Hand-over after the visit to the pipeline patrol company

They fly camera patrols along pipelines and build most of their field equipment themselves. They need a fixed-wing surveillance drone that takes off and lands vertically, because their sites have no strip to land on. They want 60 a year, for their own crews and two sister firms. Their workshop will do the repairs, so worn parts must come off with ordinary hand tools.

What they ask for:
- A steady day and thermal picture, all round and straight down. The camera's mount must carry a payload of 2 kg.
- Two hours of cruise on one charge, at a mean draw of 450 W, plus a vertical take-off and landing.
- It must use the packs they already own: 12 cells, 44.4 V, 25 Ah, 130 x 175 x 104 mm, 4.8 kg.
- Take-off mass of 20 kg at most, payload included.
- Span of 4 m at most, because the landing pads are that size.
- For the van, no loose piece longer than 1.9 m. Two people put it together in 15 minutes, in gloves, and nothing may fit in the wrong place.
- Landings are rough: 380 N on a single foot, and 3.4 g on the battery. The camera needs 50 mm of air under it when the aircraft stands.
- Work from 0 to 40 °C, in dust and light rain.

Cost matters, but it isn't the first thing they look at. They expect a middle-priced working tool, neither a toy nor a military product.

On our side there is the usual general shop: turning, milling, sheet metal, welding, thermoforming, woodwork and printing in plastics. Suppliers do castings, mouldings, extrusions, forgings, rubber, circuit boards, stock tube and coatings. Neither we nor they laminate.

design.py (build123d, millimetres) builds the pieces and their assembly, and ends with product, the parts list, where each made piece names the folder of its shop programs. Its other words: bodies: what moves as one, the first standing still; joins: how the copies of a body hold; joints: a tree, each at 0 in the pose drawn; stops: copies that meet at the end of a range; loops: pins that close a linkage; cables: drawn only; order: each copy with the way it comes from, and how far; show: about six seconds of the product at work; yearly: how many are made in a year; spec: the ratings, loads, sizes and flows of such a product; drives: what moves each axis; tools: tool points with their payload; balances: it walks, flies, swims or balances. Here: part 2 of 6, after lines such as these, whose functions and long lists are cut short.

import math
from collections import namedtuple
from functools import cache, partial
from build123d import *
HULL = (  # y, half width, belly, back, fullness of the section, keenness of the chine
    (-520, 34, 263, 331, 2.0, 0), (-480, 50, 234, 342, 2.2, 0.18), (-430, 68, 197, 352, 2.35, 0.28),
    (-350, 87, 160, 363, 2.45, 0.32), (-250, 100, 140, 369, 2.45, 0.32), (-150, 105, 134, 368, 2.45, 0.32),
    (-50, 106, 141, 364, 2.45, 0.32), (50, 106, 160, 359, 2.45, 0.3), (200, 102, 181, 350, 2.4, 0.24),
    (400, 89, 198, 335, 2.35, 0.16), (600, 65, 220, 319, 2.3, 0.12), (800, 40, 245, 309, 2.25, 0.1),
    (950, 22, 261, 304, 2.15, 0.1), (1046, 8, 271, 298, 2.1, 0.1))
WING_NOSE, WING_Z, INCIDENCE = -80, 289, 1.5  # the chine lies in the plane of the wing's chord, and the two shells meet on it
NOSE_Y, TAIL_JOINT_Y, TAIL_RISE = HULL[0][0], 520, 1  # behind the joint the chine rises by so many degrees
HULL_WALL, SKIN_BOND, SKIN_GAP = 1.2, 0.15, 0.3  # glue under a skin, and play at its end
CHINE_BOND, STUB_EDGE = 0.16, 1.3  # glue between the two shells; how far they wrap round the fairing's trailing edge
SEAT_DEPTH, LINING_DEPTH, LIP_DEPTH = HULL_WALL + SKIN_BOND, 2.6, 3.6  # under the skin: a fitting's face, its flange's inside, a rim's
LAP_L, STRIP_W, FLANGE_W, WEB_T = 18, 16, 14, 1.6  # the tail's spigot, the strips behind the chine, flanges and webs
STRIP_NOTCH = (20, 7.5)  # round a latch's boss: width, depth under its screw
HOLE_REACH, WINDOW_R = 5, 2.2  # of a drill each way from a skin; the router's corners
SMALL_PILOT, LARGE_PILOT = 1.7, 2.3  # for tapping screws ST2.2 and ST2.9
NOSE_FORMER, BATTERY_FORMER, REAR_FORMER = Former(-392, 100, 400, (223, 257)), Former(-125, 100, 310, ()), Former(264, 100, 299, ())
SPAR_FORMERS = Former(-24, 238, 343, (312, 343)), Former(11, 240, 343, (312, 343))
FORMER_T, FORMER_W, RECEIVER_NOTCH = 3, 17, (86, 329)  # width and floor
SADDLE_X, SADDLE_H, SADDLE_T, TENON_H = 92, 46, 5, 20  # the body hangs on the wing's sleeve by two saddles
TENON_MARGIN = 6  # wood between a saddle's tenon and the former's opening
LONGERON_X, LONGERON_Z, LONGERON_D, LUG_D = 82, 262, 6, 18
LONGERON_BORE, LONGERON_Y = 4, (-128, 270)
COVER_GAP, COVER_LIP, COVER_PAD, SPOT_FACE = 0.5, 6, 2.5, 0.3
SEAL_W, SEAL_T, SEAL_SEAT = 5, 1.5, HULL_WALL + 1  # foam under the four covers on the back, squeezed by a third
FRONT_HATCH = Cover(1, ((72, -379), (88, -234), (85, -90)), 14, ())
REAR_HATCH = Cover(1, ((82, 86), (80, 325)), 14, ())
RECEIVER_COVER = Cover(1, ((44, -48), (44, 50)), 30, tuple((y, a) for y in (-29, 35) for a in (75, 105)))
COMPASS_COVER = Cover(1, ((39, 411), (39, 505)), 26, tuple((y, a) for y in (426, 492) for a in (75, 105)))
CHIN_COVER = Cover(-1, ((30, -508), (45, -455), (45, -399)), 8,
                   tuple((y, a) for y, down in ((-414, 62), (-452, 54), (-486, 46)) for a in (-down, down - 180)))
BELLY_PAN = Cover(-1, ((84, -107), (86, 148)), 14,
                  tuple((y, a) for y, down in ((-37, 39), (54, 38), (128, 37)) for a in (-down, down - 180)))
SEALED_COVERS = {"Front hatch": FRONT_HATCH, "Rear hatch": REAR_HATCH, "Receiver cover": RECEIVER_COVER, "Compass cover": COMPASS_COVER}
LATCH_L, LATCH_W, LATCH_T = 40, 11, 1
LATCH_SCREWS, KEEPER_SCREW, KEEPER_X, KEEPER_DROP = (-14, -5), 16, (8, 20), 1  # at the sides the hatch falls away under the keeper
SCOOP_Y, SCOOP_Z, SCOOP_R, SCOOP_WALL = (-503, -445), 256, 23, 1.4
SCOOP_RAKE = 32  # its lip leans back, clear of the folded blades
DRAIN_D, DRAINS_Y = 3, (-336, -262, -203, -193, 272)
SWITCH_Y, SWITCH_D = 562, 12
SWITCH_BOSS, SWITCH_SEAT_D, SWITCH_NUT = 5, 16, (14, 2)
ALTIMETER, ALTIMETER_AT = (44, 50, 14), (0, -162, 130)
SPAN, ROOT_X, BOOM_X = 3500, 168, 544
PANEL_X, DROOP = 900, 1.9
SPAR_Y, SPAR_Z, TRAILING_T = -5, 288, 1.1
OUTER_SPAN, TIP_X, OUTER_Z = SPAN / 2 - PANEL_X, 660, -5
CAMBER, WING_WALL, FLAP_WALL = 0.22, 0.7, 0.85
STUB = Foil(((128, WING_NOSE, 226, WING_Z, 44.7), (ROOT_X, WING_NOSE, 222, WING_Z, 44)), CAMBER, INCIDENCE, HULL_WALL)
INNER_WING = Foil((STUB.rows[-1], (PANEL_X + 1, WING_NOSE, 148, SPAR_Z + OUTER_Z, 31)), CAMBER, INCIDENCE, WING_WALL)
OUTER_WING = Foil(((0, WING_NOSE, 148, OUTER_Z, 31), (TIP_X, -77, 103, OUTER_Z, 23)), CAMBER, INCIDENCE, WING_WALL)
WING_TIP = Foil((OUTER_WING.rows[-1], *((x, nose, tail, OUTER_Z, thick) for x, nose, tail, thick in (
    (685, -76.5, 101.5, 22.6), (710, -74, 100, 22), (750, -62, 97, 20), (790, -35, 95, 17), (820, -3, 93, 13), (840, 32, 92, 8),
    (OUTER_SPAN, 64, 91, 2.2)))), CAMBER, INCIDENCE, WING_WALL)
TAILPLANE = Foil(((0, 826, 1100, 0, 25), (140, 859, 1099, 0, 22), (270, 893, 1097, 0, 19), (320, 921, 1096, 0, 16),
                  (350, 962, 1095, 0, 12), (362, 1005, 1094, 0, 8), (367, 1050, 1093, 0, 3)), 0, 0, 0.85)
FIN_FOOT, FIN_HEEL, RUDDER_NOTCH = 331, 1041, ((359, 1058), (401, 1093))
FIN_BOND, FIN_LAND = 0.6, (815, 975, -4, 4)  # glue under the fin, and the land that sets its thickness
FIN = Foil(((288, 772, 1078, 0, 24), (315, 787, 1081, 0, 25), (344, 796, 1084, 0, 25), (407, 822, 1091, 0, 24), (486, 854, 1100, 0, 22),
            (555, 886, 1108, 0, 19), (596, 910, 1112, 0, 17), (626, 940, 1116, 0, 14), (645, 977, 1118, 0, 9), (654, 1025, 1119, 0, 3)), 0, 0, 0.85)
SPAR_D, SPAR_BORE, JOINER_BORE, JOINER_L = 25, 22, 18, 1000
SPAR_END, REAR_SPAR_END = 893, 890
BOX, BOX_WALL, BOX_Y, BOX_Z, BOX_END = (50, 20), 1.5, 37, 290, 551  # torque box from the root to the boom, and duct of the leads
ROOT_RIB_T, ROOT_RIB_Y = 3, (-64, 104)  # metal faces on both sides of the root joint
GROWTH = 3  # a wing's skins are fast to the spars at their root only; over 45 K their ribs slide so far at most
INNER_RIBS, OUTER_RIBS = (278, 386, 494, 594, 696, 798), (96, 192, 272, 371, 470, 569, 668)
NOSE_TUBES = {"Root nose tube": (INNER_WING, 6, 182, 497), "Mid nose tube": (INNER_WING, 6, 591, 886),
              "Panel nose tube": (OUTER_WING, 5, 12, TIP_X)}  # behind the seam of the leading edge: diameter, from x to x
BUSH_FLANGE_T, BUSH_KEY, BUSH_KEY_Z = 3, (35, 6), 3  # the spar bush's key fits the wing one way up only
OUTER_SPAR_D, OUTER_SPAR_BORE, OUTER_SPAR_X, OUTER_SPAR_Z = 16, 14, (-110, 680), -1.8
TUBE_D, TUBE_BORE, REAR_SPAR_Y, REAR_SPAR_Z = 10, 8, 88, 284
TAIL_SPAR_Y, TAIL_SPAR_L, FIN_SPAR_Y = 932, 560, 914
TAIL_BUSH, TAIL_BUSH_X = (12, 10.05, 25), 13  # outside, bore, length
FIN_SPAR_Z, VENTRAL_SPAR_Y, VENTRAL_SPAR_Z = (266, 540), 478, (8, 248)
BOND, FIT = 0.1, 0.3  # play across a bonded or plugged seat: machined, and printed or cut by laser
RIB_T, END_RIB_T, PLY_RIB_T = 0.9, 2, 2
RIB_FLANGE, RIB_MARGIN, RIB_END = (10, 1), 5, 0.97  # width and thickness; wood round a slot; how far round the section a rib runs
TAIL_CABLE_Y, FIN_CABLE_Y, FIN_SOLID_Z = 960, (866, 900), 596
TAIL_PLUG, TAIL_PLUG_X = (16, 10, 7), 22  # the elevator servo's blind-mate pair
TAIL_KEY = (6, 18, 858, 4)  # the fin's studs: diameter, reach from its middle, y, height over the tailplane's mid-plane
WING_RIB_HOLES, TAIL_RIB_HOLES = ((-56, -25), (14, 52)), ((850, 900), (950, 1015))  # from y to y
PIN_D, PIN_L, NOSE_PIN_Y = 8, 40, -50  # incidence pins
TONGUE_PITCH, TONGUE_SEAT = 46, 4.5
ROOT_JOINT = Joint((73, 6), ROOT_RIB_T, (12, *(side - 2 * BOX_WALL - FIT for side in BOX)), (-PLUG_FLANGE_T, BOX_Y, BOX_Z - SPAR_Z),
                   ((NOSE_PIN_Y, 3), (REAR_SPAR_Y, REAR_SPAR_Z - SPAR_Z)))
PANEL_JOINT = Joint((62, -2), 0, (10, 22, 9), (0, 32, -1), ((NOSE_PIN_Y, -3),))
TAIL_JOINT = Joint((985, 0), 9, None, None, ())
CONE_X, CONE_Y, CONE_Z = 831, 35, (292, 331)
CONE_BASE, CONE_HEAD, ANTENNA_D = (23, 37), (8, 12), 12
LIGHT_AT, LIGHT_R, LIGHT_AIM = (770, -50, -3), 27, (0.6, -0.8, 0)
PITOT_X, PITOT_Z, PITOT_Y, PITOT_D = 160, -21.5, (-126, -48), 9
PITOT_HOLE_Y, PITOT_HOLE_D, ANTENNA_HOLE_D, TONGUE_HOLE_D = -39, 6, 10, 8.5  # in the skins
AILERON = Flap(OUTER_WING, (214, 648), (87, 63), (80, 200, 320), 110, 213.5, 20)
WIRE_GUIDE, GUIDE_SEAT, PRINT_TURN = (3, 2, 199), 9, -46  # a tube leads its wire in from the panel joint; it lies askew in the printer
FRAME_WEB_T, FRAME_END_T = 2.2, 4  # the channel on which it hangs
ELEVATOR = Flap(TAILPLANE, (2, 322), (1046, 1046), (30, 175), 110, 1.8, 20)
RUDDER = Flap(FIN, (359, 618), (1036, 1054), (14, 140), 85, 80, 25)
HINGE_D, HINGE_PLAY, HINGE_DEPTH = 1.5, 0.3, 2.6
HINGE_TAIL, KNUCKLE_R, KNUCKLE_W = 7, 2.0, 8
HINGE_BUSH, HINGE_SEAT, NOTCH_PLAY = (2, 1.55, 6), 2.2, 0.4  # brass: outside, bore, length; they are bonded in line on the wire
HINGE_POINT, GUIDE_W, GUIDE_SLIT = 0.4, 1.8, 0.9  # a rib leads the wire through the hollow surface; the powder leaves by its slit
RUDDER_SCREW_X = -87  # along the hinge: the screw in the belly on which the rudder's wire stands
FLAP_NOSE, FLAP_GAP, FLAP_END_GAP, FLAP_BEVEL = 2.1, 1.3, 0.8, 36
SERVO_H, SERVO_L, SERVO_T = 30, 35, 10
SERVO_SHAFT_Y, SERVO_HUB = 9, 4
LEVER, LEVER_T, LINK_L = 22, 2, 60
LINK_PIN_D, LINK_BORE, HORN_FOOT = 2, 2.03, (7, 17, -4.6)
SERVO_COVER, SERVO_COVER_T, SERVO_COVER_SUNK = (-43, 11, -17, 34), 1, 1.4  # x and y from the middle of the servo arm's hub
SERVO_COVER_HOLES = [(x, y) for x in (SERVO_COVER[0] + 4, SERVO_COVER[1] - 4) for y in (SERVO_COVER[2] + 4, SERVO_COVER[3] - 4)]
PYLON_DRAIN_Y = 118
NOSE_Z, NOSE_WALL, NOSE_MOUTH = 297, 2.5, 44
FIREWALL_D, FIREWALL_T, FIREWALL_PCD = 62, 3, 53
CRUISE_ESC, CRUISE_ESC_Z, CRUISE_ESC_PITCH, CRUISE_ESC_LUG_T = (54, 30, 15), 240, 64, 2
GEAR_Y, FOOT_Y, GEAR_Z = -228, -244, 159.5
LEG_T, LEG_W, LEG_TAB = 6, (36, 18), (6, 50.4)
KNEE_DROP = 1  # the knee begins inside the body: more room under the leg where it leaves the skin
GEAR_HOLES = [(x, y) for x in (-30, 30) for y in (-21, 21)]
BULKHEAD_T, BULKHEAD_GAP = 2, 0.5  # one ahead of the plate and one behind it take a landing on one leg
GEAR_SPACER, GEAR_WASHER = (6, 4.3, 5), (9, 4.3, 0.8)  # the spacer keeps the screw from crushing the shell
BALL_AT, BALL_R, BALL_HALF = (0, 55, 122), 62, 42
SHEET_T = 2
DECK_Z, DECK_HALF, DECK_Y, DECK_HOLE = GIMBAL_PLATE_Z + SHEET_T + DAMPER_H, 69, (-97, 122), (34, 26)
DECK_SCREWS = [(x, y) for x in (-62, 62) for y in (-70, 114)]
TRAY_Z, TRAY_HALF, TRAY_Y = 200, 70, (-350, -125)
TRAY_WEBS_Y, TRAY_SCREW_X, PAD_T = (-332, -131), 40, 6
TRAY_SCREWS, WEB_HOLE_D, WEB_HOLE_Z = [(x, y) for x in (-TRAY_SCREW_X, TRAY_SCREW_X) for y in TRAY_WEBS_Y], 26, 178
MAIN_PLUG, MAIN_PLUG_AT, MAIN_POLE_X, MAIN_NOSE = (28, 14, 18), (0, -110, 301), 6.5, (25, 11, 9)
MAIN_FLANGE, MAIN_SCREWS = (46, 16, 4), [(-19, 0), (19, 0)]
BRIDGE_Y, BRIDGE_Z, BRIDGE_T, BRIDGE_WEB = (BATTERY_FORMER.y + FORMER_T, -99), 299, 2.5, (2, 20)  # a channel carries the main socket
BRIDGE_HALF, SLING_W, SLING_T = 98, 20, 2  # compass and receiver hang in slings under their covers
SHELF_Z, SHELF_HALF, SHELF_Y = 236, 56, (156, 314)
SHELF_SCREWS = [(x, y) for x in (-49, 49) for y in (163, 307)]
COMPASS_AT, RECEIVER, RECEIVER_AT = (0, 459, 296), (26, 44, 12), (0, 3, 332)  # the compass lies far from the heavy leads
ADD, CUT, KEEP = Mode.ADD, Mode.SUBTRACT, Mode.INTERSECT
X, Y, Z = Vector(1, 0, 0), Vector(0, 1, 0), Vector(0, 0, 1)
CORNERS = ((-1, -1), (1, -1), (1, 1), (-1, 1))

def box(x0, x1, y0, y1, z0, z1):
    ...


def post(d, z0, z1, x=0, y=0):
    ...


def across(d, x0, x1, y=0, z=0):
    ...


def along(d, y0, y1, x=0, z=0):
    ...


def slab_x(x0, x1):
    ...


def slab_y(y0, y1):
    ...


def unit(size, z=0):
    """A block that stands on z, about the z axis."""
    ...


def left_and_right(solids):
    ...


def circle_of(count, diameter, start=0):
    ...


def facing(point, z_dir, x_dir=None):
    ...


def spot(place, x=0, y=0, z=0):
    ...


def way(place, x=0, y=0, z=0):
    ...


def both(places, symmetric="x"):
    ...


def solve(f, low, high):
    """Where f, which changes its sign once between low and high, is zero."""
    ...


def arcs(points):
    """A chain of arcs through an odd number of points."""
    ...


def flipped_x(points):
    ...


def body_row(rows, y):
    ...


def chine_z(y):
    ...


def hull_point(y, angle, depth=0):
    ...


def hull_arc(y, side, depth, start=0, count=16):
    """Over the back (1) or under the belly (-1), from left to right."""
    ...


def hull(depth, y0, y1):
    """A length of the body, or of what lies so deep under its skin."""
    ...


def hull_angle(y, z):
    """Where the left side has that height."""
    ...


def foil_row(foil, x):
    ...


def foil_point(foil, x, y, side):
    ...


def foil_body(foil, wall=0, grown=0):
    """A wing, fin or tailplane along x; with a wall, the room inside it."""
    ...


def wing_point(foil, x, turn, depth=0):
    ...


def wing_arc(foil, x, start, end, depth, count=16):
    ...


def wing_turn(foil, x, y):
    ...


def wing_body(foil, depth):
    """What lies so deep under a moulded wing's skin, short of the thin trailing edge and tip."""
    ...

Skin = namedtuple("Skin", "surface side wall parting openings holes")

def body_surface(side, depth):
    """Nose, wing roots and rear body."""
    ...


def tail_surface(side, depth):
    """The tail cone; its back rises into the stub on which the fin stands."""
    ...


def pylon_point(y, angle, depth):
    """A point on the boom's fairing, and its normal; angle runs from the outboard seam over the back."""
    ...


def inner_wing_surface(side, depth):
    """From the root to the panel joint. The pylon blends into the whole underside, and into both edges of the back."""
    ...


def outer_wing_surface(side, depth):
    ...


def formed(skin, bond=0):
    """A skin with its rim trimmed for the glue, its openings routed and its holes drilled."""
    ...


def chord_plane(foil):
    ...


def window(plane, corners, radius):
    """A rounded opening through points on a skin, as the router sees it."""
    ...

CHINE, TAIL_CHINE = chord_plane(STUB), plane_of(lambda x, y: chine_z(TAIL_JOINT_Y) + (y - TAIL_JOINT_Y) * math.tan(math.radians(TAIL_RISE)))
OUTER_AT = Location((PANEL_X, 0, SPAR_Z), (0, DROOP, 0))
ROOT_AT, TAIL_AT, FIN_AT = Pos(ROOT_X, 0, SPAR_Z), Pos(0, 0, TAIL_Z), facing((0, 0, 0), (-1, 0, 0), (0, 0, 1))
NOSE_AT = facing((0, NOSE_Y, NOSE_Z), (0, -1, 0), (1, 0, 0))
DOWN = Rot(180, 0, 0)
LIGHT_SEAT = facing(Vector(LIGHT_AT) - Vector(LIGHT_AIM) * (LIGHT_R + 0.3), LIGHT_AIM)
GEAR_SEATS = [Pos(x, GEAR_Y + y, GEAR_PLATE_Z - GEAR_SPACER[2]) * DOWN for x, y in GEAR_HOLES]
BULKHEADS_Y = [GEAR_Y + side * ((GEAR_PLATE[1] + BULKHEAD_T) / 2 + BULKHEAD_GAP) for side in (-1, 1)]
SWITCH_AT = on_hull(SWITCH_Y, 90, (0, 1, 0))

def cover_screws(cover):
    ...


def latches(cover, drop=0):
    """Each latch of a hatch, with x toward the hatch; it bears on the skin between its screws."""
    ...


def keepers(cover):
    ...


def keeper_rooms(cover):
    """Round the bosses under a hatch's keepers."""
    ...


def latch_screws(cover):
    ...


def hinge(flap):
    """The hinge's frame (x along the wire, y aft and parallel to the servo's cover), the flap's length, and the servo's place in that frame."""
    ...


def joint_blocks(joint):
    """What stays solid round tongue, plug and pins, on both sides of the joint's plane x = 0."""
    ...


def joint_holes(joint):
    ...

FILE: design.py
def root_rib_notch():
    """The room of both metal ribs at the left wing's root."""
    return ROOT_AT * box(-ROOT_RIB_T, ROOT_RIB_T, ROOT_RIB_Y[0] - BOND, ROOT_RIB_Y[1] + BOND, -40, 40)


def box_room(grown, x0, x1):
    """Round the torque box."""
    return Pos((x0 + x1) / 2, BOX_Y, BOX_Z) * unit((x1 - x0, BOX[0] + grown, BOX[1] + grown), -(BOX[1] + grown) / 2)


def tongue_hole(foil, frame, joint, side):
    """In the lower skin, for the key that turns the screw inboard (-1) or outboard (1) of a joint."""
    screw = frame * Pos(side * TONGUE_PITCH / 2, *joint.tongue) * DOWN
    return screw * Pos(0, 0, screw.position.Z - foil_point(foil, screw.position.X, screw.position.Y, -1).Z), TONGUE_HOLE_D


# ================================================================ body shells, their frame and their covers
@cache
def cover_outline(cover, grown=0):
    right = [(-x, y) for x, y in cover.edge]
    with BuildSketch() as outline:
        with BuildLine():
            for points in (cover.edge, (cover.edge[-1], right[-1]), right[::-1], (right[0], cover.edge[0])):
                ThreePointArc(*points) if len(points) == 3 else Line(*points)
        make_face()
        fillet(outline.vertices(), cover.radius)
        if grown:
            offset(amount=grown)
    return outline.sketch


def cover_zone(cover, grown=0):
    return Solid.extrude(CHINE.offset(cover.side) * cover_outline(cover, grown).face(), CHINE.z_dir * 200 * cover.side)


def cover_span(cover):
    """The length of the body that a cover and its rim lie in."""
    return max(cover.edge[0][1] - 30, NOSE_Y - 2), cover.edge[-1][1] + 32


def under_belly(x, y):
    """The place on the belly under a point, with z down."""
    return Pos(hull_point(y, solve(lambda angle: hull_point(y, angle).X - x, -180, 0))) * DOWN


def leg_slots():
    return left_and_right([box(40, 90, GEAR_Y - LEG_W[0] / 2 - FIT, GEAR_Y + LEG_W[0] / 2 + FIT, GEAR_Z - KNEE_DROP - FIT, GEAR_Z + LEG_T + FIT)])


def body_skin(side):
    covers = [cover for cover in (*SEALED_COVERS.values(), CHIN_COVER, BELLY_PAN) if cover.side == side]
    openings = [cover_outline(cover, COVER_GAP / 2) for cover in covers]
    holes = [(place, 2.5) for cover in covers for place in latch_screws(cover)]
    if side < 0:
        (y0, y1), (z0, z1) = (GEAR_Y - LEG_W[0] / 2 - 1, GEAR_Y + LEG_W[0] / 2 + 1), (GEAR_Z - KNEE_DROP - 3, GEAR_Z + LEG_T + 1)
        leg = [hull_point(y, hull_angle(y, z)) for y, z in ((y0, z0), (y0, z1), (y1, z1), (y1, z0))]
        altimeter = [Vector(ALTIMETER_AT) + Vector(x * (ALTIMETER[0] / 2 + 0.5), y * (ALTIMETER[1] / 2 + 0.5), 5) for x, y in CORNERS]
        openings += [window(CHINE, corners, WINDOW_R) for corners in (leg, flipped_x(leg)[::-1], altimeter)]
        holes = [*((under_belly(0, y), DRAIN_D) for y in DRAINS_Y), *((under_belly(x, GEAR_Y + y), GEAR_WASHER[0] + 1) for x, y in GEAR_HOLES),
                 (under_belly(0, VENTRAL_SPAR_Y), TUBE_D + 0.5), *((place, TONGUE_HOLE_D) for place in both([tongue_hole(STUB, ROOT_AT, ROOT_JOINT, -1)[0]]))]
    return Skin(body_surface, side, HULL_WALL, CHINE, openings, holes)


def rudder_wire_at(z):
    """Where the rudder's wire passes a height, with z up along it."""
    wire = FIN_AT * hinge(RUDDER)[0]
    return facing(spot(wire, (z - wire.position.Z) / way(wire, x=1).Z), way(wire, x=1))


def tail_skin(side):
    if side < 0:
        stern = rudder_wire_at(body_row(HULL, FIN_HEEL)[2]) * DOWN
        return Skin(tail_surface, side, HULL_WALL, TAIL_CHINE, [], [(stern, 6.5), (under_belly(0, TAIL_JOINT_Y + LAP_L + DRAIN_D), DRAIN_D)])
    leads = window(TAIL_CHINE, [Vector(6 * x, FIN_CABLE_Y[y > 0], FIN_FOOT) for x, y in CORNERS], WINDOW_R)
    holes = [(SWITCH_AT, SWITCH_SEAT_D + 0.5), (Pos(0, FIN_SPAR_Y, FIN_FOOT), TUBE_D + 0.5), (rudder_wire_at(FIN_FOOT), 2)]
    return Skin(tail_surface, side, HULL_WALL, TAIL_CHINE, [leads], holes)


def make_upper_shell():
    return formed(body_skin(1), CHINE_BOND)


def make_lower_shell():
    return formed(body_skin(-1), CHINE_BOND)


def make_upper_tail_shell():
    return formed(tail_skin(1))


def make_lower_tail_shell():
    return formed(tail_skin(-1))


def former_face(y, depth):
    """The body's section, as small as it is anywhere in a former's thickness."""
    nearer = lambda pair: min(pair, key=lambda p: math.hypot(p.X, p.Z - chine_z(y)))
    halves = [map(nearer, zip(*(hull_arc(face, side, depth, count=32)[::side] for face in (y, y + FORMER_T)))) for side in (1, -1)]
    return Face(Wire([edge for half in halves for edge in arcs([(p.X, p.Z) for p in half])]))


def former(sizes):
    """It lies flat, with the body's z along its y."""
    y, low, high, bar = sizes
    lugs = [(x, LONGERON_Z) for x in (-LONGERON_X, LONGERON_X) if LONGERON_Y[0] < y < LONGERON_Y[1]]
    with BuildSketch() as opening:
        add(former_face(y, FORMER_W))
        if bar:
            with Locations((0, sum(bar) / 2)):
                Rectangle(2 * ROOT_X, bar[1] - bar[0], mode=CUT)
        if lugs:
            holes(LUG_D, lugs)
        if sizes in SPAR_FORMERS:
            Rectangle(2 * (SADDLE_X - TENON_MARGIN) - SADDLE_T, 2 * high, mode=KEEP)
    with BuildPart() as plate:
        with BuildSketch():
            add(former_face(y, SEAT_DEPTH))
            add(opening.sketch, mode=CUT)
            with Locations((0, (low + high) / 2)):
                Rectangle(2 * ROOT_X, high - low, mode=KEEP)
            if lugs:
                holes(LONGERON_D + FIT, lugs)
            if sizes is NOSE_FORMER:
                holes(3.4, [(x, CRUISE_ESC_Z) for x, _ in circle_of(2, CRUISE_ESC_PITCH)])
            if sizes in SPAR_FORMERS:
                with Locations((0, RECEIVER_NOTCH[1])):
                    RectangleRounded(RECEIVER_NOTCH[0], 40, 3, align=(Align.CENTER, Align.MIN), mode=CUT)
                with Locations((-SADDLE_X, SPAR_Z), (SADDLE_X, SPAR_Z)):
                    Rectangle(SADDLE_T + FIT, TENON_H + FIT, mode=CUT)
        extrude(amount=FORMER_T)
    return plate.part


def make_nose_former():
    return former(NOSE_FORMER)


def make_battery_former():
    return former(BATTERY_FORMER)


def make_front_spar_former():
    return former(SPAR_FORMERS[0])


def make_rear_spar_former():
    return former(SPAR_FORMERS[1])


def make_rear_former():
    return former(REAR_FORMER)


@cache
def make_spar_saddle():
    """It is tenoned into both spar formers."""
    width = SPAR_FORMERS[1].y - SPAR_FORMERS[0].y - FORMER_T
    with BuildPart() as plate:
        with BuildSketch():
            Rectangle(width, SADDLE_H)
            Rectangle(width + 2 * FORMER_T, TENON_H)
            holes(SPAR_D + FIT, [(0, 0)])
        extrude(amount=SADDLE_T / 2, both=True)
    return plate.part


def fitting(span, lining=(), solid=(), holes=(), cover=None, proud=()):
    """A piece that is bonded into the shells; with a cover, it is that cover's rim too.

    lining: where a flange follows the skin; solid: what is filled out to the skin; proud: what the skin doesn't trim; holes: cut last."""
    screws, catches = (cover_screws(cover), latch_screws(cover)) if cover else ([], [])
    rim = [cover_zone(cover, COVER_LIP), *(p * box(-LATCH_L / 2, 0, -LATCH_W / 2 - 1, LATCH_W / 2 + 1, -10, 2) for p in latches(cover))] if cover else []
    bosses = [*(p * post(6.5, -8, 1) for p in screws + catches), *(p * post(13.5, -COVER_PAD - 2, 1) for p in screws)]
    with BuildPart() as piece:
        add([*lining, *rim])
        add(hull(LIP_DEPTH if cover else LINING_DEPTH, *span), mode=CUT)
        if cover:
            tabs = [p * post(18, -12, 8) for p in screws]
            add(cover_zone(cover, -COVER_LIP) - tabs if tabs else cover_zone(cover, -COVER_LIP), mode=CUT)
        if solid or bosses:
            add([*solid, *bosses])
        add(hull(SEAT_DEPTH, *span), mode=KEEP)
        if cover in SEALED_COVERS.values():
            add(cover_zone(cover, COVER_GAP / 2) - hull(SEAL_SEAT, *span), mode=CUT)
        if proud:
            add(list(proud))
        if cover:
            holes = [*holes, *(p * post(11, -COVER_PAD, 2) for p in screws), *(p * post(SMALL_PILOT, -9, 1) for p in screws + catches),
                     *keeper_rooms(cover)]
        if holes:
            add(list(holes), mode=CUT)
    return piece.part


def chine_band(x0, x1, y0, y1, below=STRIP_W / 2):
    return CHINE.location * box(x0, x1, y0 - 5, y1 + 5, -below, STRIP_W / 2) & slab_y(y0, y1)


def sling(cover, place):
    """It hangs from a cover's rim, and a sensor sits in it."""
    half = cover.edge[0][0] - COVER_LIP + 0.5
    return Pos(place) * (unit((2 * (half + SLING_T), SLING_W, 60), -SLING_T) - unit((2 * half, 2 * SLING_W, 70)))


def make_nose_frame():
    """The firewall's seat, the chin cover's rim, and the chin's lining, which laps the chine, as far as the first former."""
    holes = [post(NOSE_MOUTH, -5, 1), post(FIREWALL_D + FIT, -NOSE_WALL - FIREWALL_T - 1, -NOSE_WALL),
             *(post(3.4, -5, 1, x, y) for x, y in circle_of(4, FIREWALL_PCD, 45))]
    return fitting(cover_span(CHIN_COVER), [slab_y(NOSE_Y, NOSE_Y + FLANGE_W), chine_band(-120, 120, NOSE_Y + 1, NOSE_FORMER.y, 150)],
                   [slab_y(NOSE_Y, NOSE_Y + NOSE_WALL + FIREWALL_T)], [NOSE_AT * h for h in holes], CHIN_COVER)


def make_battery_cradle():
    """Four webs carry the battery's tray; the middle two stiffen the seat of the landing gear."""
    (y0, y1), half = TRAY_WEBS_Y, FLANGE_W / 2
    webs = [box(-110, 110, y - t / 2, y + t / 2, 100, TRAY_Z) - along(WEB_HOLE_D, y - 2, y + 2, 0, WEB_HOLE_Z)
            for ys, t in ((TRAY_WEBS_Y, WEB_T), (BULKHEADS_Y, BULKHEAD_T)) for y in ys]
    flanges = [box(-110, 110, *ys, 100, TRAY_Z - 2)
               for ys in ((y0 - half, y0 + half), (BULKHEADS_Y[0] - half, BULKHEADS_Y[1] + half), (BATTERY_FORMER.y - FLANGE_W, BATTERY_FORMER.y))]
    solid = [*webs, *(post(8, TRAY_Z - 13, TRAY_Z, x, y) for x, y in TRAY_SCREWS), *(p * unit((18, 17, 30), -GEAR_SPACER[2]) for p in GEAR_SEATS),
             Pos(ALTIMETER_AT) * unit((ALTIMETER[0] + 4, ALTIMETER[1] + 4, ALTIMETER[2] + 2))]
    holes = [*(post(LARGE_PILOT, TRAY_Z - 10, TRAY_Z + 1, x, y) for x, y in TRAY_SCREWS), *leg_slots(),
             *(p * post(d, z, 30) for p in GEAR_SEATS for d, z in ((GEAR_SPACER[0] + FIT, -7), (GEAR_WASHER[0] + 0.6, 0))),
             *(post(DRAIN_D, 100, 165, 0, y) for y in DRAINS_Y if y < y1),
             Pos(ALTIMETER_AT) * unit((ALTIMETER[0] + FIT, ALTIMETER[1] + FIT, ALTIMETER[2] + 5), -5), Pos(ALTIMETER_AT) * unit((30, 30, 20))]
    return fitting((y0 - FLANGE_W, y1 + FLANGE_W), [*flanges, box(-28, 28, y0, y1, 100, TRAY_Z - 2)], solid, holes)


def make_belly_frame():
    """The belly pan's rim, with the ledges under which the deck hangs."""
    z = DECK_Z + SHEET_T
    pads = [box(*sorted((math.copysign(BELLY_PAN.edge[0][0], x), 2 * x)), y - FLANGE_W, y + FLANGE_W, 100, z + 20) for x, y in DECK_SCREWS]
    ledges = [box(*sorted((x * 0.92, x * 2)), y - 5, y + 5, z, z + 10) for x, y in DECK_SCREWS]
    top = box(-110, 110, cover_span(BELLY_PAN)[0], DECK_SCREWS[-1][1], z - 1, WING_Z) - [slab_y(y - FLANGE_W, y + FLANGE_W) for _, y in DECK_SCREWS[:2]]
    return fitting(cover_span(BELLY_PAN), pads, ledges, [*top.solids(), *(post(LARGE_PILOT, z - 1, z + 11, x, y) for x, y in DECK_SCREWS)], BELLY_PAN)


def strip_notches(grown):
    """Where the bosses of the front latches reach down into the strips behind the chine."""
    width, depth = STRIP_NOTCH
    return [Pos(place.position) * unit((30, width + 2 * grown, 30), -depth - grown) for place in latch_screws(FRONT_HATCH)[::2]]


def make_front_hatch_rim():
    span = cover_span(FRONT_HATCH)
    return fitting(span, holes=[Pos(0, 0, FIT) * chine_band(-120, 120, *span) - strip_notches(0)], cover=FRONT_HATCH)


def make_rear_hatch_rim():
    return fitting(cover_span(REAR_HATCH), cover=REAR_HATCH)


def make_receiver_rim():
    return fitting(cover_span(RECEIVER_COVER), solid=[sling(RECEIVER_COVER, RECEIVER_AT)], cover=RECEIVER_COVER)


def make_tail_frame():
    """The spigot of the tail cone, with the compass cover's rim, the ventral fin's socket and the switch's seat."""
    y, top = VENTRAL_SPAR_Y, VENTRAL_SPAR_Z[1]
    lining = [slab_y(TAIL_JOINT_Y - LAP_L, TAIL_JOINT_Y + LAP_L), box(-100, 100, y - FLANGE_W, TAIL_JOINT_Y, 150, top + 2),
              box(-SWITCH_D, SWITCH_D, TAIL_JOINT_Y, SWITCH_Y + SWITCH_D, 300, 400)]
    solid = [post(TUBE_D + 5, 150, top + 2, 0, y), box(-100, 100, y - WEB_T / 2, y + WEB_T / 2, 150, top),
             sling(COMPASS_COVER, COMPASS_AT), SWITCH_AT * post(SWITCH_SEAT_D + 3, -SWITCH_BOSS, 1)]
    holes = [post(TUBE_D + FIT, 150, top + 3, 0, y), SWITCH_AT * post(SWITCH_D + FIT, -SWITCH_BOSS - 1, 1)]
    return fitting((cover_span(COMPASS_COVER)[0], SWITCH_Y + 18), lining, solid, holes, COMPASS_COVER,
                   [SWITCH_AT * post(SWITCH_SEAT_D, -LIP_DEPTH, -2 * SPOT_FACE)])


def shelf_bearer(y):
    screws, half = [place for place in SHELF_SCREWS if place[1] == y], FLANGE_W / 2
    return fitting((y - FLANGE_W, y + FLANGE_W), [box(-SHELF_HALF, SHELF_HALF, y - half, y + half, 100, SHELF_Z)],
                   [*(post(8, 150, SHELF_Z, *place) for place in screws), box(screws[0][0], screws[1][0], y - WEB_T / 2, y + WEB_T / 2, 150, SHELF_Z - 12)],
                   [*(post(LARGE_PILOT, SHELF_Z - 10, SHELF_Z + 1, *place) for place in screws),
                    along(2 * DRAIN_D, y - WEB_T, y + WEB_T, 0, under_belly(0, y).position.Z + LINING_DEPTH + DRAIN_D + 1)])


def make_front_bearer():
    return shelf_bearer(SHELF_SCREWS[0][1])


def make_rear_bearer():
    return shelf_bearer(SHELF_SCREWS[1][1])


@cache
def chine_strip(y0, y1):
    """It laps the seam of the two shells from inside."""
    return fitting((y0 - 5, y1 + 5), [chine_band(0, 120, y0, y1) - strip_notches(FIT)])


def make_left_front_strip():
    return chine_strip(NOSE_FORMER.y + FORMER_T, BATTERY_FORMER.y)


def make_left_rear_strip():
    return chine_strip(REAR_FORMER.y + FORMER_T, TAIL_JOINT_Y - LAP_L)

def make_socket_bridge():
    (y0, y1), (web, height) = BRIDGE_Y, BRIDGE_WEB
    with BuildPart() as bridge:
        with BuildSketch(Plane.XY.offset(BRIDGE_Z)), Locations((0, (y0 + y1) / 2)):
            Rectangle(2 * BRIDGE_HALF, y1 - y0)
        extrude(amount=-height)
        with BuildSketch(Plane.XY.offset(BRIDGE_Z - BRIDGE_T)), Locations((0, (y0 + y1) / 2)):
            Rectangle(2 * (BRIDGE_HALF - web), y1 - y0 - 2 * web)
        extrude(amount=-height, mode=CUT)
        with BuildSketch(Plane((*MAIN_PLUG_AT[:2], BRIDGE_Z))):
            Rectangle(MAIN_PLUG[0] + FIT, MAIN_PLUG[1] + FIT)
            with Locations(*MAIN_SCREWS):
                Circle(3.4 / 2)
        extrude(amount=-BRIDGE_T, mode=CUT)
    return bridge.part


def make_fin_socket():
    y = FIN_SPAR_Y
    return fitting((y - 2 * FLANGE_W, y + 2 * FLANGE_W), [box(-40, 40, y - FLANGE_W, y + FLANGE_W, 200, chine_z(y) + FLANGE_W)],
                   [post(TUBE_D + 8, 200, chine_z(y), 0, y), box(-40, 40, y - WEB_T, y + WEB_T, 200, chine_z(y) + FLANGE_W - 1)],
                   [post(TUBE_D + FIT, FIN_SPAR_Z[0], FIN_FOOT, 0, y)], proud=[post(TUBE_D + 5, FIN_SPAR_Z[0] + 2, FIN_FOOT - SEAT_DEPTH, 0, y)])


def make_stern_post():
    """It closes the tail cone and the heel of the fin's stub, and holds the foot of the rudder's wire."""
    end, half = HULL[-1][0], wing_point(FIN, FIN_FOOT, wing_turn(FIN, FIN_FOOT, FIN_HEEL), SEAT_DEPTH).Z
    with BuildPart() as stern:
        add(hull(SEAT_DEPTH, end - 30, end))
        add(box(-half, half, FIN_HEEL - 4, FIN_HEEL, chine_z(end), FIN_FOOT - SEAT_DEPTH))
        add([FIN_AT * hinge(RUDDER)[0] * across(d, -120, x) for d, x in ((LARGE_PILOT, 0), (6, RUDDER_SCREW_X))], mode=CUT)
    return stern.part


def cover_shell(cover, outside=(), holes=()):
    """A hatch or cover, flush with the skin, with pads under its screws and keepers."""
    zone, span, (x0, x1) = cover_zone(cover, -COVER_GAP / 2), cover_span(cover), KEEPER_X
    catches = [p * Pos(KEEPER_SCREW, 0, 0) for p in keepers(cover)]
    with BuildPart() as shell:
        add(hull(0, *span) & zone)
        extras = [part & zone for part in (*outside, *(p * box(x0, x1, -LATCH_W / 2, LATCH_W / 2, -8, 1) for p in keepers(cover)))]
        if extras:
            add(extras)
        add(hull(HULL_WALL, *span) - [*(p * post(6.5, -COVER_PAD, 1) for p in cover_screws(cover)), *(p * post(5.5, -7, 1) for p in catches)],
            mode=CUT)
        add([*holes, *(p * post(d, z, 2) for p in cover_screws(cover) for d, z in ((2.5, -4), (4.8, -SPOT_FACE))),
             *(p * box(x0 - FIT, x1 + FIT, -LATCH_W / 2 - FIT, LATCH_W / 2 + FIT, 0, 2) for p in keepers(cover)),
             *(p * post(SMALL_PILOT, -8, 1) for p in catches)], mode=CUT)
    return shell.part


def make_front_hatch():
    return cover_shell(FRONT_HATCH)


def make_rear_hatch():
    return cover_shell(REAR_HATCH)


def make_compass_cover():
    return cover_shell(COMPASS_COVER)


def make_receiver_cover():
    return cover_shell(RECEIVER_COVER)


def make_chin_cover():
    lip = Plane((0, SCOOP_Y[0], SCOOP_Z), x_dir=(1, 0, 0), z_dir=Vector(0, 1, 0).rotate(Axis.X, SCOOP_RAKE))
    return cover_shell(CHIN_COVER, [along(2 * SCOOP_R, *SCOOP_Y, 0, SCOOP_Z).split(lip)],
                       [along(2 * (SCOOP_R - SCOOP_WALL), SCOOP_Y[0] - 1, SCOOP_Y[1], 0, SCOOP_Z) & box(-50, 50, SCOOP_Y[0] - 1, SCOOP_Y[1],
                               200, SCOOP_Z)])


def make_seal(cover):
    """Foam tape round a cover's seat, as thick as it comes."""
    with BuildPart() as seal:
        add(cover_zone(cover, -COVER_GAP) - cover_zone(cover, -COVER_GAP - SEAL_W))
        add(hull(SEAL_SEAT - SEAL_T, *cover_span(cover)), mode=KEEP)
        add([hull(SEAL_SEAT, *cover_span(cover)), *keeper_rooms(cover)], mode=CUT)
    return seal.part


def make_belly_pan():
    return cover_shell(BELLY_PAN, holes=[post(2 * BALL_R + 8, 100, 220, *BALL_AT[:2])])


# ================================================================ wing and tail shells
def rib(foil, x, holes, thickness=RIB_T):
    """A rib from x outward, with a slot for each (from y, to y) that fits in the section."""
    _, nose, tail, _, _ = foil_row(foil, x)
    with BuildPart() as plate:
        with BuildSketch(Plane.YZ.offset(x)):
            with Locations(((nose + tail) / 2, foil_row(foil, x)[3])):
                Rectangle(tail - nose + 40, 100)
            for y0, y1 in holes:
                y0, y1 = max(y0, nose + 16), min(y1, tail - 0.3 * (tail - nose))
                top, bottom = (min((foil_point(foil, x, y, side).Z * side for y in (y0 + 4, y1 - 4))) * side
                               for side in (1, -1)) if y1 > y0 + 18 else (0, 0)
                if top - bottom > 11:
                    with Locations(((y0 + y1) / 2, (top + bottom) / 2)):
                        SlotOverall(y1 - y0, min(top - bottom - 6, y1 - y0 - 2), mode=CUT)
        extrude(amount=thickness)
    return plate.part


def wire_length(flap):
    return math.floor(flap.wire_lead + hinge(flap)[1] + HINGE_TAIL)


def flap_blocks(flap):
    """What stays solid in the fixed part: the wall ahead of the flap, the wire's seats and the servo's bay."""
    at, length, servo = hinge(flap)
    x0, x1, y0, y1 = SERVO_COVER
    floor = -SERVO_T / 2
    bay = [box(x0 - 2, x1 + 2, y0 - 2, y1 + 2, -20, floor + 1.2),
           box(-SERVO_HUB - SERVO_H - 1.3, SERVO_HUB + 1.3, -SERVO_SHAFT_Y - 5.3, SERVO_L - SERVO_SHAFT_Y + 5.3, -20, -floor + 1.6),
           *(post(6, -20, floor + 8, x, y) for x, y in SERVO_COVER_HOLES)]
    return [at * box(-FLAP_END_GAP - 1.5, length + FLAP_END_GAP + 1.5, -FLAP_NOSE - FLAP_GAP - 1.2, 200, -40, 40),
            at * across(6, -flap.wire_lead - 3, length + HINGE_TAIL + 3), *(at * servo * b for b in bay)]


def flap_recess(flap):
    """What is cut from the fixed part: the flap's room between the knuckles, the wire's bore and the servo's pocket."""
    at, length, servo = hinge(flap)
    x0, x1, y0, y1 = SERVO_COVER
    floor, front = -SERVO_T / 2, -FLAP_NOSE - FLAP_GAP
    knuckles = [across(2 * KNUCKLE_R, x - KNUCKLE_W / 2, x + KNUCKLE_W / 2) + box(x - KNUCKLE_W / 2, x + KNUCKLE_W / 2, front - 1, -0.6,
            -KNUCKLE_R + 0.2, KNUCKLE_R - 0.2) for x in flap.knuckles]
    with BuildPart() as pocket:
        with BuildSketch(Plane.XY.offset(floor)):
            with Locations(((x0 + x1) / 2, (y0 + y1) / 2)):
                RectangleRounded(x1 - x0 + 0.6, y1 - y0 + 0.6, 4.3)
        extrude(amount=-10)
        add([box(-SERVO_HUB - SERVO_H - FIT / 2, FIT / 2 - SERVO_HUB, -SERVO_SHAFT_Y - FIT / 2, SERVO_L - SERVO_SHAFT_Y + FIT / 2, floor,
                 -floor),
             box(-14.2, -11.8, -SERVO_SHAFT_Y - 4.2, SERVO_L - SERVO_SHAFT_Y + 4.2, floor, -floor),
             box(-SERVO_HUB, SERVO_HUB, -8.5, 8.5, floor, -floor + 0.4),
             across(5, -SERVO_HUB - SERVO_H - 4, -SERVO_HUB - SERVO_H, 8, 0.5),
             *(post(SMALL_PILOT, floor, floor + 6.6, x, y) for x, y in SERVO_COVER_HOLES)])
    return [at * (box(-FLAP_END_GAP, length + FLAP_END_GAP, front, 200, -40, 40) - knuckles),
            at * (across(HINGE_D + FIT, -flap.wire_lead - 5, wire_length(flap) - flap.wire_lead + HINGE_PLAY)
                  + [across(HINGE_SEAT, x - KNUCKLE_W, x + KNUCKLE_W) for x in flap.knuckles]), at * servo * pocket.part]


def foil_shell(foil, zone, solid, holes, outside=(), rooms=()):
    """The part of a wing, fin or tailplane in a zone, hollow but for what is listed as solid."""
    with BuildPart() as shell:
        add(foil_body(foil) & zone)
        if outside:
            add(list(outside))
        add(foil_body(foil, foil.wall) - solid, mode=CUT)
        for tool in (*rooms, *holes):
            add(tool, mode=CUT)
    return shell.part


def flap_shell(flap, trim=(), solid=()):
    """A control surface: bevelled nose, notches for the knuckles with a bush beside each, a slot for the horn."""
    at, x0, x1 = hinge(flap)[0], 0, hinge(flap)[1]

    def prism(inset):
        nose, lean = inset - FLAP_NOSE, 30 * math.tan(math.radians(FLAP_BEVEL))
        with BuildPart() as zone:
            with BuildSketch(Plane.YZ.offset(x0 + 2 * inset)):
                Polygon((nose, 1.5), (nose, -1 + inset / 3), (nose + lean, -31 + inset / 3), (150, -31), (150, 20), (nose + 5, 20),
                        align=None)
            extrude(amount=x1 - x0 - 4 * inset)
        return at * zone.part

    foot_y0, foot_y1, foot_z = HORN_FOOT
    notches = [(x - KNUCKLE_W / 2 - NOTCH_PLAY, x + KNUCKLE_W / 2 + NOTCH_PLAY) for x in flap.knuckles]
    guide = box(x0, x1, -10, GUIDE_W, -GUIDE_W, 10) - box(x0, x1, 0, GUIDE_W, -GUIDE_SLIT / 2, GUIDE_SLIT / 2)
    blocks = [*(box(a - 4, b + HINGE_BUSH[2] + 1, -10, KNUCKLE_R + 2, -30, 30) for a, b in notches), guide,
              across(6, x0, x0 + 5), across(6, x1 - 5, x1),
              box(flap.servo_x - 3, flap.servo_x + 3, foot_y0 - 2, foot_y1 + 2, -30, 30)]
    holes = [*(box(a, b, -10, KNUCKLE_R + 0.7, -30, 30) for a, b in notches), across(HINGE_D + HINGE_PLAY, x0 - 1, x1 + 1),
             *(across(HINGE_SEAT, b - 1, b + HINGE_BUSH[2]) for _, b in notches),
             box(flap.servo_x - (LEVER_T + FIT) / 2, flap.servo_x + (LEVER_T + FIT) / 2, foot_y0 - FIT / 2, foot_y1 + FIT / 2, -30, foot_z),
             *(across(4.2, x - 3, x + 3, 9, -3.6) for x in (x0, x1))]  # the powder leaves at the ends
    with BuildPart() as shell:
        add(foil_body(flap.foil) & prism(0))
        add((foil_body(flap.foil, FLAP_WALL) & prism(FLAP_WALL)) - [*(at * b for b in blocks), *solid], mode=CUT)
        add([*(at * h for h in holes), *trim], mode=CUT)
    return shell.part


def inner_skin(side):
    drain = Pos(pylon_point(PYLON_DRAIN_Y, -90, 0)[0]) * DOWN
    holes = ([(Pos(foil_point(INNER_WING, CONE_X, CONE_Y, 1)), ANTENNA_HOLE_D)] if side > 0 else
             [tongue_hole(INNER_WING, ROOT_AT, ROOT_JOINT, 1), tongue_hole(INNER_WING, OUTER_AT, PANEL_JOINT, -1), (drain, DRAIN_D)])
    return Skin(inner_wing_surface, side, WING_WALL, chord_plane(INNER_WING), [], holes)


def outer_skin(side, pitot=False):
    """It is cut out for aileron and lens, and below for the servo's cover."""
    plane, (at, length, servo) = chord_plane(OUTER_WING), hinge(AILERON)
    ends = (-FLAP_END_GAP, length + FLAP_END_GAP)
    heights = [spot(at.inverse(), *foil_point(OUTER_WING, x, y, side)).Z for x, y in zip(AILERON.ends, AILERON.hinge_y)]
    aileron = [spot(at, ends[x > 0], 60 if y > 0 else -FLAP_NOSE - FLAP_GAP, heights[x > 0]) for x, y in CORNERS]
    cover = [spot(at * servo, SERVO_COVER[x > 0] + x * 0.5, SERVO_COVER[2 + (y > 0)] + y * 0.5, -SERVO_T / 2 - SERVO_COVER_T) for x, y in CORNERS]
    centre = plane.to_local_coords(Vector(LIGHT_AT))
    with BuildSketch() as lens, Locations((centre.X, centre.Y)):
        Circle(LIGHT_R + SKIN_GAP)
    openings, holes = [window(plane, aileron, WINDOW_R), lens.sketch], []
    if side < 0:
        openings.append(window(plane, cover, 4.5))
        holes = [tongue_hole(OUTER_WING, Location(), PANEL_JOINT, 1),
                 *[(Pos(foil_point(OUTER_WING, PITOT_X, PITOT_HOLE_Y, -1)) * DOWN, PITOT_HOLE_D)] * pitot]
    return Skin(outer_wing_surface, side, WING_WALL, plane, openings, holes)


@cache
def make_left_upper_wing_skin():
    return formed(inner_skin(1))


@cache
def make_left_lower_wing_skin():
    return formed(inner_skin(-1))


@cache
def make_left_upper_panel_skin():
    return formed(outer_skin(1))


def make_left_lower_panel_skin():
    return formed(outer_skin(-1, pitot=True))


def nose_tube_point(foil, d, x):
    return wing_point(foil, x, 0, foil.wall + SKIN_BOND + d / 2)


def rib_face(foil, x, start, end):
    """A wing's inside between two turns, in arcs; the wing's y and z are its x and y."""
    upper, lower = ([(p.Y, p.Z) for p in wing_arc(foil, x, side * start, side * end, foil.wall + SKIN_BOND)] for side in (1, -1))
    return Face(Wire([*arcs(lower), Edge.make_line(lower[-1], upper[-1]), *arcs(upper[::-1]), Edge.make_line(upper[0], lower[0])]))


def rib_slot(foil, x, y0, y1):
    """Cuts a slot from the rib being drawn."""
    top, bottom = (min(foil_point(foil, x, y, side).Z * side for y in (y0 + 4, y1 - 4)) * side for side in (1, -1))
    with Locations(((y0 + y1) / 2, (top + bottom) / 2)):
        SlotOverall(y1 - y0, top - bottom - 2 * RIB_MARGIN, mode=CUT)


def rib_outline(foil, x):
    """Draws a plywood rib, with the notch for a nose tube where one passes."""
    d = next((d for own, d, x0, x1 in NOSE_TUBES.values() if own is foil and x0 < x < x1), 0)
    nose = nose_tube_point(foil, d or RIB_MARGIN, x)
    add(rib_face(foil, x, wing_turn(foil, x, nose.Y + 1), RIB_END))
    if d:
        holes(d + FIT, [(nose.Y, nose.Z)])
    rib_slot(foil, x, *WING_RIB_HOLES[0])


@cache
def make_wing_rib(number):
    x = INNER_RIBS[number - 1]
    with BuildPart() as plate:
        with BuildSketch() as outline:
            rib_outline(INNER_WING, x)
            holes(SPAR_D + FIT, [(SPAR_Y, SPAR_Z)])
            holes(TUBE_D + FIT, [(REAR_SPAR_Y, REAR_SPAR_Z)])
            if x < BOX_END:
                with Locations((BOX_Y, BOX_Z)):
                    RectangleRounded(BOX[0] + FIT, BOX[1] + FIT, BOX_WALL + EDGE, mode=CUT)
            else:
                rib_slot(INNER_WING, x, *WING_RIB_HOLES[1])
        extrude(outline.sketch, PLY_RIB_T / 2, both=True)
    return plate.part


def guide_notch():
    """The section of the wire guide's seats: they are open on top, where the upper skin closes them."""
    width = WIRE_GUIDE[0] + FIT
    with BuildSketch() as notch, Locations((0, width / 2)):
        SlotOverall(2 * width, width, rotation=90)
    return notch.sketch


def guide_groove(x0, x1):
    with BuildPart() as groove:
        with BuildSketch(Plane.YZ.offset(x0)):
            add(guide_notch())
        extrude(amount=x1 - x0)
    return groove.part


@cache
def make_panel_rib(number):
    """Ahead of the aileron it ends on the hinge frame; inboard of it, it carries the wire's guide."""
    x, at = OUTER_RIBS[number - 1], hinge(AILERON)[0]
    foil = OUTER_WING if x < TIP_X else WING_TIP
    crossing = lambda y, z, face=0: spot(at, (x + face - spot(at, 0, y, z).X) / way(at, x=1).X, y, z)
    with BuildPart() as plate:
        with BuildSketch() as outline:
            rib_outline(foil, x)
            rib_slot(foil, x, *WING_RIB_HOLES[1])
            holes(OUTER_SPAR_D + FIT, [(SPAR_Y, OUTER_SPAR_Z)])
            if x < AILERON.ends[0]:
                add(Pos(crossing(0, 0).Y, crossing(0, 0).Z) * guide_notch(), mode=CUT)
            elif x < AILERON.ends[1]:
                low, high = (crossing(-RIB_FLANGE[0], z, PLY_RIB_T / 2) for z in (-30, 30))
                Polygon((low.Y, low.Z), (200, low.Z), (200, high.Z), (high.Y, high.Z), align=None, mode=CUT)
        extrude(outline.sketch, PLY_RIB_T / 2, both=True)
    return plate.part


def wing_fitting(foil, lining, solid, holes, bond=SKIN_BOND):
    """A piece that is bonded between a wing's skins. lining: where a flange follows them; solid: what is filled out to them."""
    seat = foil.wall + bond
    with BuildPart() as piece:
        add(lining)
        add(wing_body(foil, seat + RIB_FLANGE[1]), mode=CUT)
        add(solid)
        add(wing_body(foil, seat), mode=KEEP)
        for tool in holes:
            add(tool, mode=CUT)
    return piece.part


def spar_holes():
    return [across(SPAR_D + FIT, 0, PANEL_X + 5, SPAR_Y, SPAR_Z), across(TUBE_D + FIT, ROOT_X, REAR_SPAR_END + GROWTH, REAR_SPAR_Y, REAR_SPAR_Z)]


def bush_key(grown, x0, x1):
    width, height = (side + grown for side in BUSH_KEY)
    return Pos((x0 + x1) / 2, SPAR_Y, SPAR_Z + BUSH_KEY_Z) * unit((x1 - x0, width, height), -height / 2)


def root_block(foil, side, holes):
    """It closes the body's stub (-1) or the wing's root (1) behind the metal rib, and seats tongue, plug and pins."""
    zone = lambda length: slab_x(*sorted((ROOT_X - side, ROOT_X + side * (ROOT_RIB_T + length))))
    return wing_fitting(foil, zone(RIB_FLANGE[0]), [zone(END_RIB_T), *(ROOT_AT * b for b in joint_blocks(ROOT_JOINT))],
                        [holes, [ROOT_AT * h for h in joint_holes(ROOT_JOINT)], root_rib_notch(), slab_x(ROOT_X - SKIN_BOND, ROOT_X + SKIN_BOND)])


@cache
def make_left_stub_block():
    return root_block(STUB, -1, spar_holes()[0])


@cache
def make_left_root_block():
    return root_block(INNER_WING, 1, [*spar_holes(), box_room(FIT, ROOT_X - 1, BOOM_X)])


@cache
def make_left_end_block():
    """The inner wing's side of the panel joint."""
    solid = [OUTER_AT * slab_x(-END_RIB_T - 1, 5), across(SPAR_D + 3, SPAR_END - 4 * GROWTH, PANEL_X + 2, SPAR_Y, SPAR_Z),
             across(TUBE_D + 3, REAR_SPAR_END - 4 * GROWTH, PANEL_X + 2, REAR_SPAR_Y, REAR_SPAR_Z),
             bush_key(3, SPAR_END - GROWTH - 1.5, PANEL_X + 2), *(OUTER_AT * b for b in joint_blocks(PANEL_JOINT))]
    holes = [OUTER_AT * slab_x(0, 50), spar_holes(), [OUTER_AT * h for h in joint_holes(PANEL_JOINT)], bush_key(FIT, SPAR_END - GROWTH, PANEL_X + 5)]
    return wing_fitting(INNER_WING, OUTER_AT * slab_x(-RIB_FLANGE[0], 5), solid, holes)


def outer_spar_hole():
    return across(OUTER_SPAR_D + FIT, OUTER_SPAR_X[0] - 5, OUTER_SPAR_X[1] + GROWTH, SPAR_Y, OUTER_SPAR_Z)


def wire_guide_at():
    """With z along the aileron's hinge, from the guide's inner end."""
    return hinge(AILERON)[0] * Pos(-WIRE_GUIDE[2] - GUIDE_SEAT / 2, 0, 0) * Rot(0, 90, 0)


@cache
def make_left_panel_block():
    """The outer panel's side of the panel joint."""
    wire_end = hinge(AILERON)[0] * Pos(-AILERON.wire_lead, 0, 0)  # pliers reach it here once the panel is off
    solid = [slab_x(-1, END_RIB_T), across(OUTER_SPAR_D + 4, -1, PIN_L / 2 + 5, SPAR_Y, OUTER_SPAR_Z), *joint_blocks(PANEL_JOINT),
             wire_end * box(-3, 2 * GUIDE_SEAT, -5.5, 5.5, -4.5, 5)]
    holes = [outer_spar_hole(), joint_holes(PANEL_JOINT), wire_end * box(-3, 5, -4, 4, -3, 5), wire_end * guide_groove(0, 30)]
    return wing_fitting(OUTER_WING, slab_x(-1, RIB_FLANGE[0]), solid, holes)


def askew(part):
    """A piece as it lies in the printer, from corner to corner."""
    with BuildPart() as piece:
        add(part, rotation=(0, 0, PRINT_TURN))
    return piece.part


@cache
def make_left_hinge_frame():
    """The channel that closes the wing ahead of the aileron, with its knuckles and the servo's bay."""
    at, length, servo = hinge(AILERON)
    ends = -FLAP_END_GAP - FRAME_END_T, length + FLAP_END_GAP + FRAME_END_T
    wall, bay = at * box(*ends, -FLAP_NOSE - FLAP_GAP - FRAME_WEB_T, 200, -40, 40), flap_blocks(AILERON)[2:]
    bay += [at * servo * box(x - WEB_T / 2, x + WEB_T / 2, y, LINK_L, -30, 30) for x, y in SERVO_COVER_HOLES if y > 0]
    seats = [at * across(6, x0, x1) for x0, x1 in ((-GUIDE_SEAT, 0), (length, length + HINGE_TAIL + 3))]
    flanges = at * box(*ends, -RIB_FLANGE[0], 0, -40, 40)
    holes = [*flap_recess(AILERON), outer_spar_hole(), at * guide_groove(-2 * GUIDE_SEAT, -GUIDE_SEAT / 2)]
    return askew(wing_fitting(OUTER_WING, flanges, [wall, *seats, *bay], holes, BOND / 2))


@cache
def make_left_lamp_holder():
    """It closes the wing behind the lens."""
    with BuildPart() as holder:
        with BuildSketch(), Locations(LIGHT_AT[:2]):
            Circle(LIGHT_R + 4)
            Circle(LIGHT_R, mode=CUT)
        extrude(amount=30, both=True)
        add(wing_body(WING_TIP, WING_WALL + SKIN_BOND), mode=KEEP)
        add([LIGHT_SEAT * post(6.2, 0, 3), LIGHT_SEAT * post(4.2, -5, 1)], mode=CUT)
    return holder.part


@cache
def make_left_lens():
    with BuildPart() as lens:
        add(wing_body(WING_TIP, 0) & post(2 * LIGHT_R - FIT, -30, 30, *LIGHT_AT[:2]))
        add(LIGHT_SEAT * post(6.2, -1, 9.5), mode=CUT)
    return lens.part


def make_pitot_mount():
    """A sleeve on a low keel, bonded under the left panel; the lead rises through it."""
    y0, y1, r = WING_NOSE - 4, PITOT_Y[1] + 14, PITOT_D / 2 + 2
    with BuildPart() as mount:
        with BuildSketch(Plane((PITOT_X, 0, PITOT_Z))):
            Polygon((0, y0), (r, y0), (r, y1), (1, y1 + 16), (0, y1 + 16), align=None)
        revolve(axis=Axis((PITOT_X, 0, PITOT_Z), Y))
        with BuildSketch(Plane((PITOT_X, (y0 + y1) / 2 + 6, PITOT_Z))):
            SlotOverall(y1 - y0 - 8, PITOT_D + 1, rotation=90)
        extrude(amount=2 * r)
        add(wing_body(OUTER_WING, -BOND), mode=CUT)
        add(along(PITOT_D + FIT, y0 - 1, PITOT_Y[1], PITOT_X, PITOT_Z), mode=CUT)
        add(box(PITOT_X - 2.5, PITOT_X + 2.5, PITOT_Y[1] - 1, PITOT_HOLE_Y + PITOT_HOLE_D / 2, PITOT_Z - 2, PITOT_Z + 12), mode=CUT)
    return mount.part


@cache
def make_left_aileron():
    return askew(flap_shell(AILERON))


@cache
def make_left_antenna_cone():
    with BuildPart() as cone:
        for mode, wall, top in ((ADD, 0, CONE_Z[1]), (CUT, 1.4, CONE_Z[1] - 6)):
            share = (top - CONE_Z[0]) / (CONE_Z[1] - CONE_Z[0])
            for z, radii in ((CONE_Z[0], CONE_BASE), (top, [b + (h - b) * share for b, h in zip(CONE_BASE, CONE_HEAD)])):
                with BuildSketch(Plane((CONE_X, CONE_Y, z))):
                    Ellipse(radii[0] - wall, radii[1] - wall)
            loft(mode=mode)
        add(post(ANTENNA_D + FIT, CONE_Z[0], CONE_Z[1] + 1, CONE_X, CONE_Y), mode=CUT)
        add(wing_body(INNER_WING, -BOND), mode=CUT)
    return cone.part


@cache
def make_spar_bush():
    """It sets the outer panel's droop: its bore lies askew. Its flange stops on the main spar, and its key slides in the wing."""
    face = SPAR_END + BUSH_FLANGE_T
    with BuildPart() as bush:
        add([across(SPAR_BORE - FIT, PANEL_X + OUTER_SPAR_X[0] - 1, SPAR_END, SPAR_Y, SPAR_Z), across(SPAR_D, SPAR_END, face, SPAR_Y, SPAR_Z),
             bush_key(0, SPAR_END, face)])
        mouth = Plane((SPAR_END - PANEL_X, SPAR_Y, OUTER_SPAR_Z), z_dir=(1, 0, 0))
        add([OUTER_AT * outer_spar_hole(), OUTER_AT * Solid.make_cone(OUTER_SPAR_D / 2, OUTER_SPAR_D / 2 + 2.5, BUSH_FLANGE_T + 2, mouth)],
            mode=CUT)
    return bush.part


def tail_key(grown=0):
    """The studs on both sides of the fin, in one with a rod through it: a swapped half of the tailplane stops on them."""
    d, reach, y, z = TAIL_KEY
    return across(d + grown, -reach - grown, reach + grown, y, z)


def tail_plug_room(grown, x0, x1):
    _, width, height = TAIL_PLUG
    return box(x0, x1, TAIL_CABLE_Y - (width + grown) / 2, TAIL_CABLE_Y + (width + grown) / 2, -(height + grown) / 2, (height + grown) / 2)


@cache
def make_left_tailplane():
    start, plug_end, bush_end = FIN.rows[2][4] / 2 + 1, TAIL_PLUG_X + TAIL_PLUG[0], TAIL_BUSH_X + TAIL_BUSH[2]
    solid = [slab_x(-5, start + END_RIB_T), *(rib(TAILPLANE, x, TAIL_RIB_HOLES) for x in (140, 210, TAIL_SPAR_L / 2 - 6)),
             *joint_blocks(TAIL_JOINT), *flap_blocks(ELEVATOR),
             tail_plug_room(3, 0, plug_end + 1.5), across(TAIL_BUSH[0] + 3, 0, bush_end + 2, TAIL_SPAR_Y)]
    holes = [across(TUBE_D + FIT, -1, TAIL_SPAR_L / 2 + 1, TAIL_SPAR_Y), across(TAIL_BUSH[0] + FIT, 0, bush_end, TAIL_SPAR_Y),
             tail_plug_room(FIT, 0, plug_end),
             tail_plug_room(-2, 0, plug_end + 3), joint_holes(TAIL_JOINT), tail_key(2 * FIT), *flap_recess(ELEVATOR),
             TAIL_AT.inverse() * FIN_AT * foil_body(FIN, grown=0.25)]
    return foil_shell(TAILPLANE, slab_x(ELEVATOR.ends[0], SPAN), solid, holes)


@cache
def make_left_elevator():
    return flap_shell(ELEVATOR)


def make_fin():
    tail, seat = FIN_AT.inverse() * TAIL_AT, TAIL_PLUG_X - TAIL_PLUG[0]
    solid = [slab_x(0, FIN_FOOT + END_RIB_T), *(rib(FIN, x, TAIL_RIB_HOLES) for x in (380, 470, FIN_SPAR_Z[1] - 6)), *flap_blocks(RUDDER),
             tail * across(TUBE_D + 4, -20, 20, TAIL_SPAR_Y), tail * joint_blocks(TAIL_JOINT)[0], tail * tail_key(),
             box(0, RUDDER.ends[0], FIN_HEEL - 2, 1200, -30, 30),
             slab_x(FIN_SOLID_Z, SPAN), *(tail * block for block in left_and_right([tail_plug_room(3, seat - 1.2, 20)]))]
    holes = [across(TUBE_D + FIT, 0, FIN_SPAR_Z[1] + 1, FIN_SPAR_Y), tail * across(TUBE_D + FIT, -20, 20, TAIL_SPAR_Y),
             [tail * room for room in left_and_right([tail_plug_room(FIT, seat, 20)])], tail * tail_plug_room(-1.6, -20, 20),
             tail * joint_holes(TAIL_JOINT)[0],
             box(FIN_FOOT - 1, FIN_FOOT + 5, *FIN_CABLE_Y, -6, 6), box(0, RUDDER.ends[0], FIN_HEEL, 1200, -30, 30), *flap_recess(RUDDER)]
    return foil_shell(FIN, slab_x(FIN_FOOT + FIN_BOND, SPAN) + box(FIN_FOOT + BOND, SPAN, *FIN_LAND), solid, holes, [tail * tail_key()])


def make_rudder():
    def notch(grown):
        (z0, y0), (z1, y1) = RUDDER_NOTCH
        with BuildPart() as corner:
            with BuildSketch():
                Polygon((2 * z0 - z1 + grown, 2 * y0 - y1), (2 * z1 - z0 + grown, 2 * y1 - y0), (2 * z0 - z1, 2 * y1 - y0), align=None)
            extrude(amount=30, both=True)
        return corner.part

    return flap_shell(RUDDER, trim=[notch(0)], solid=[notch(2)])
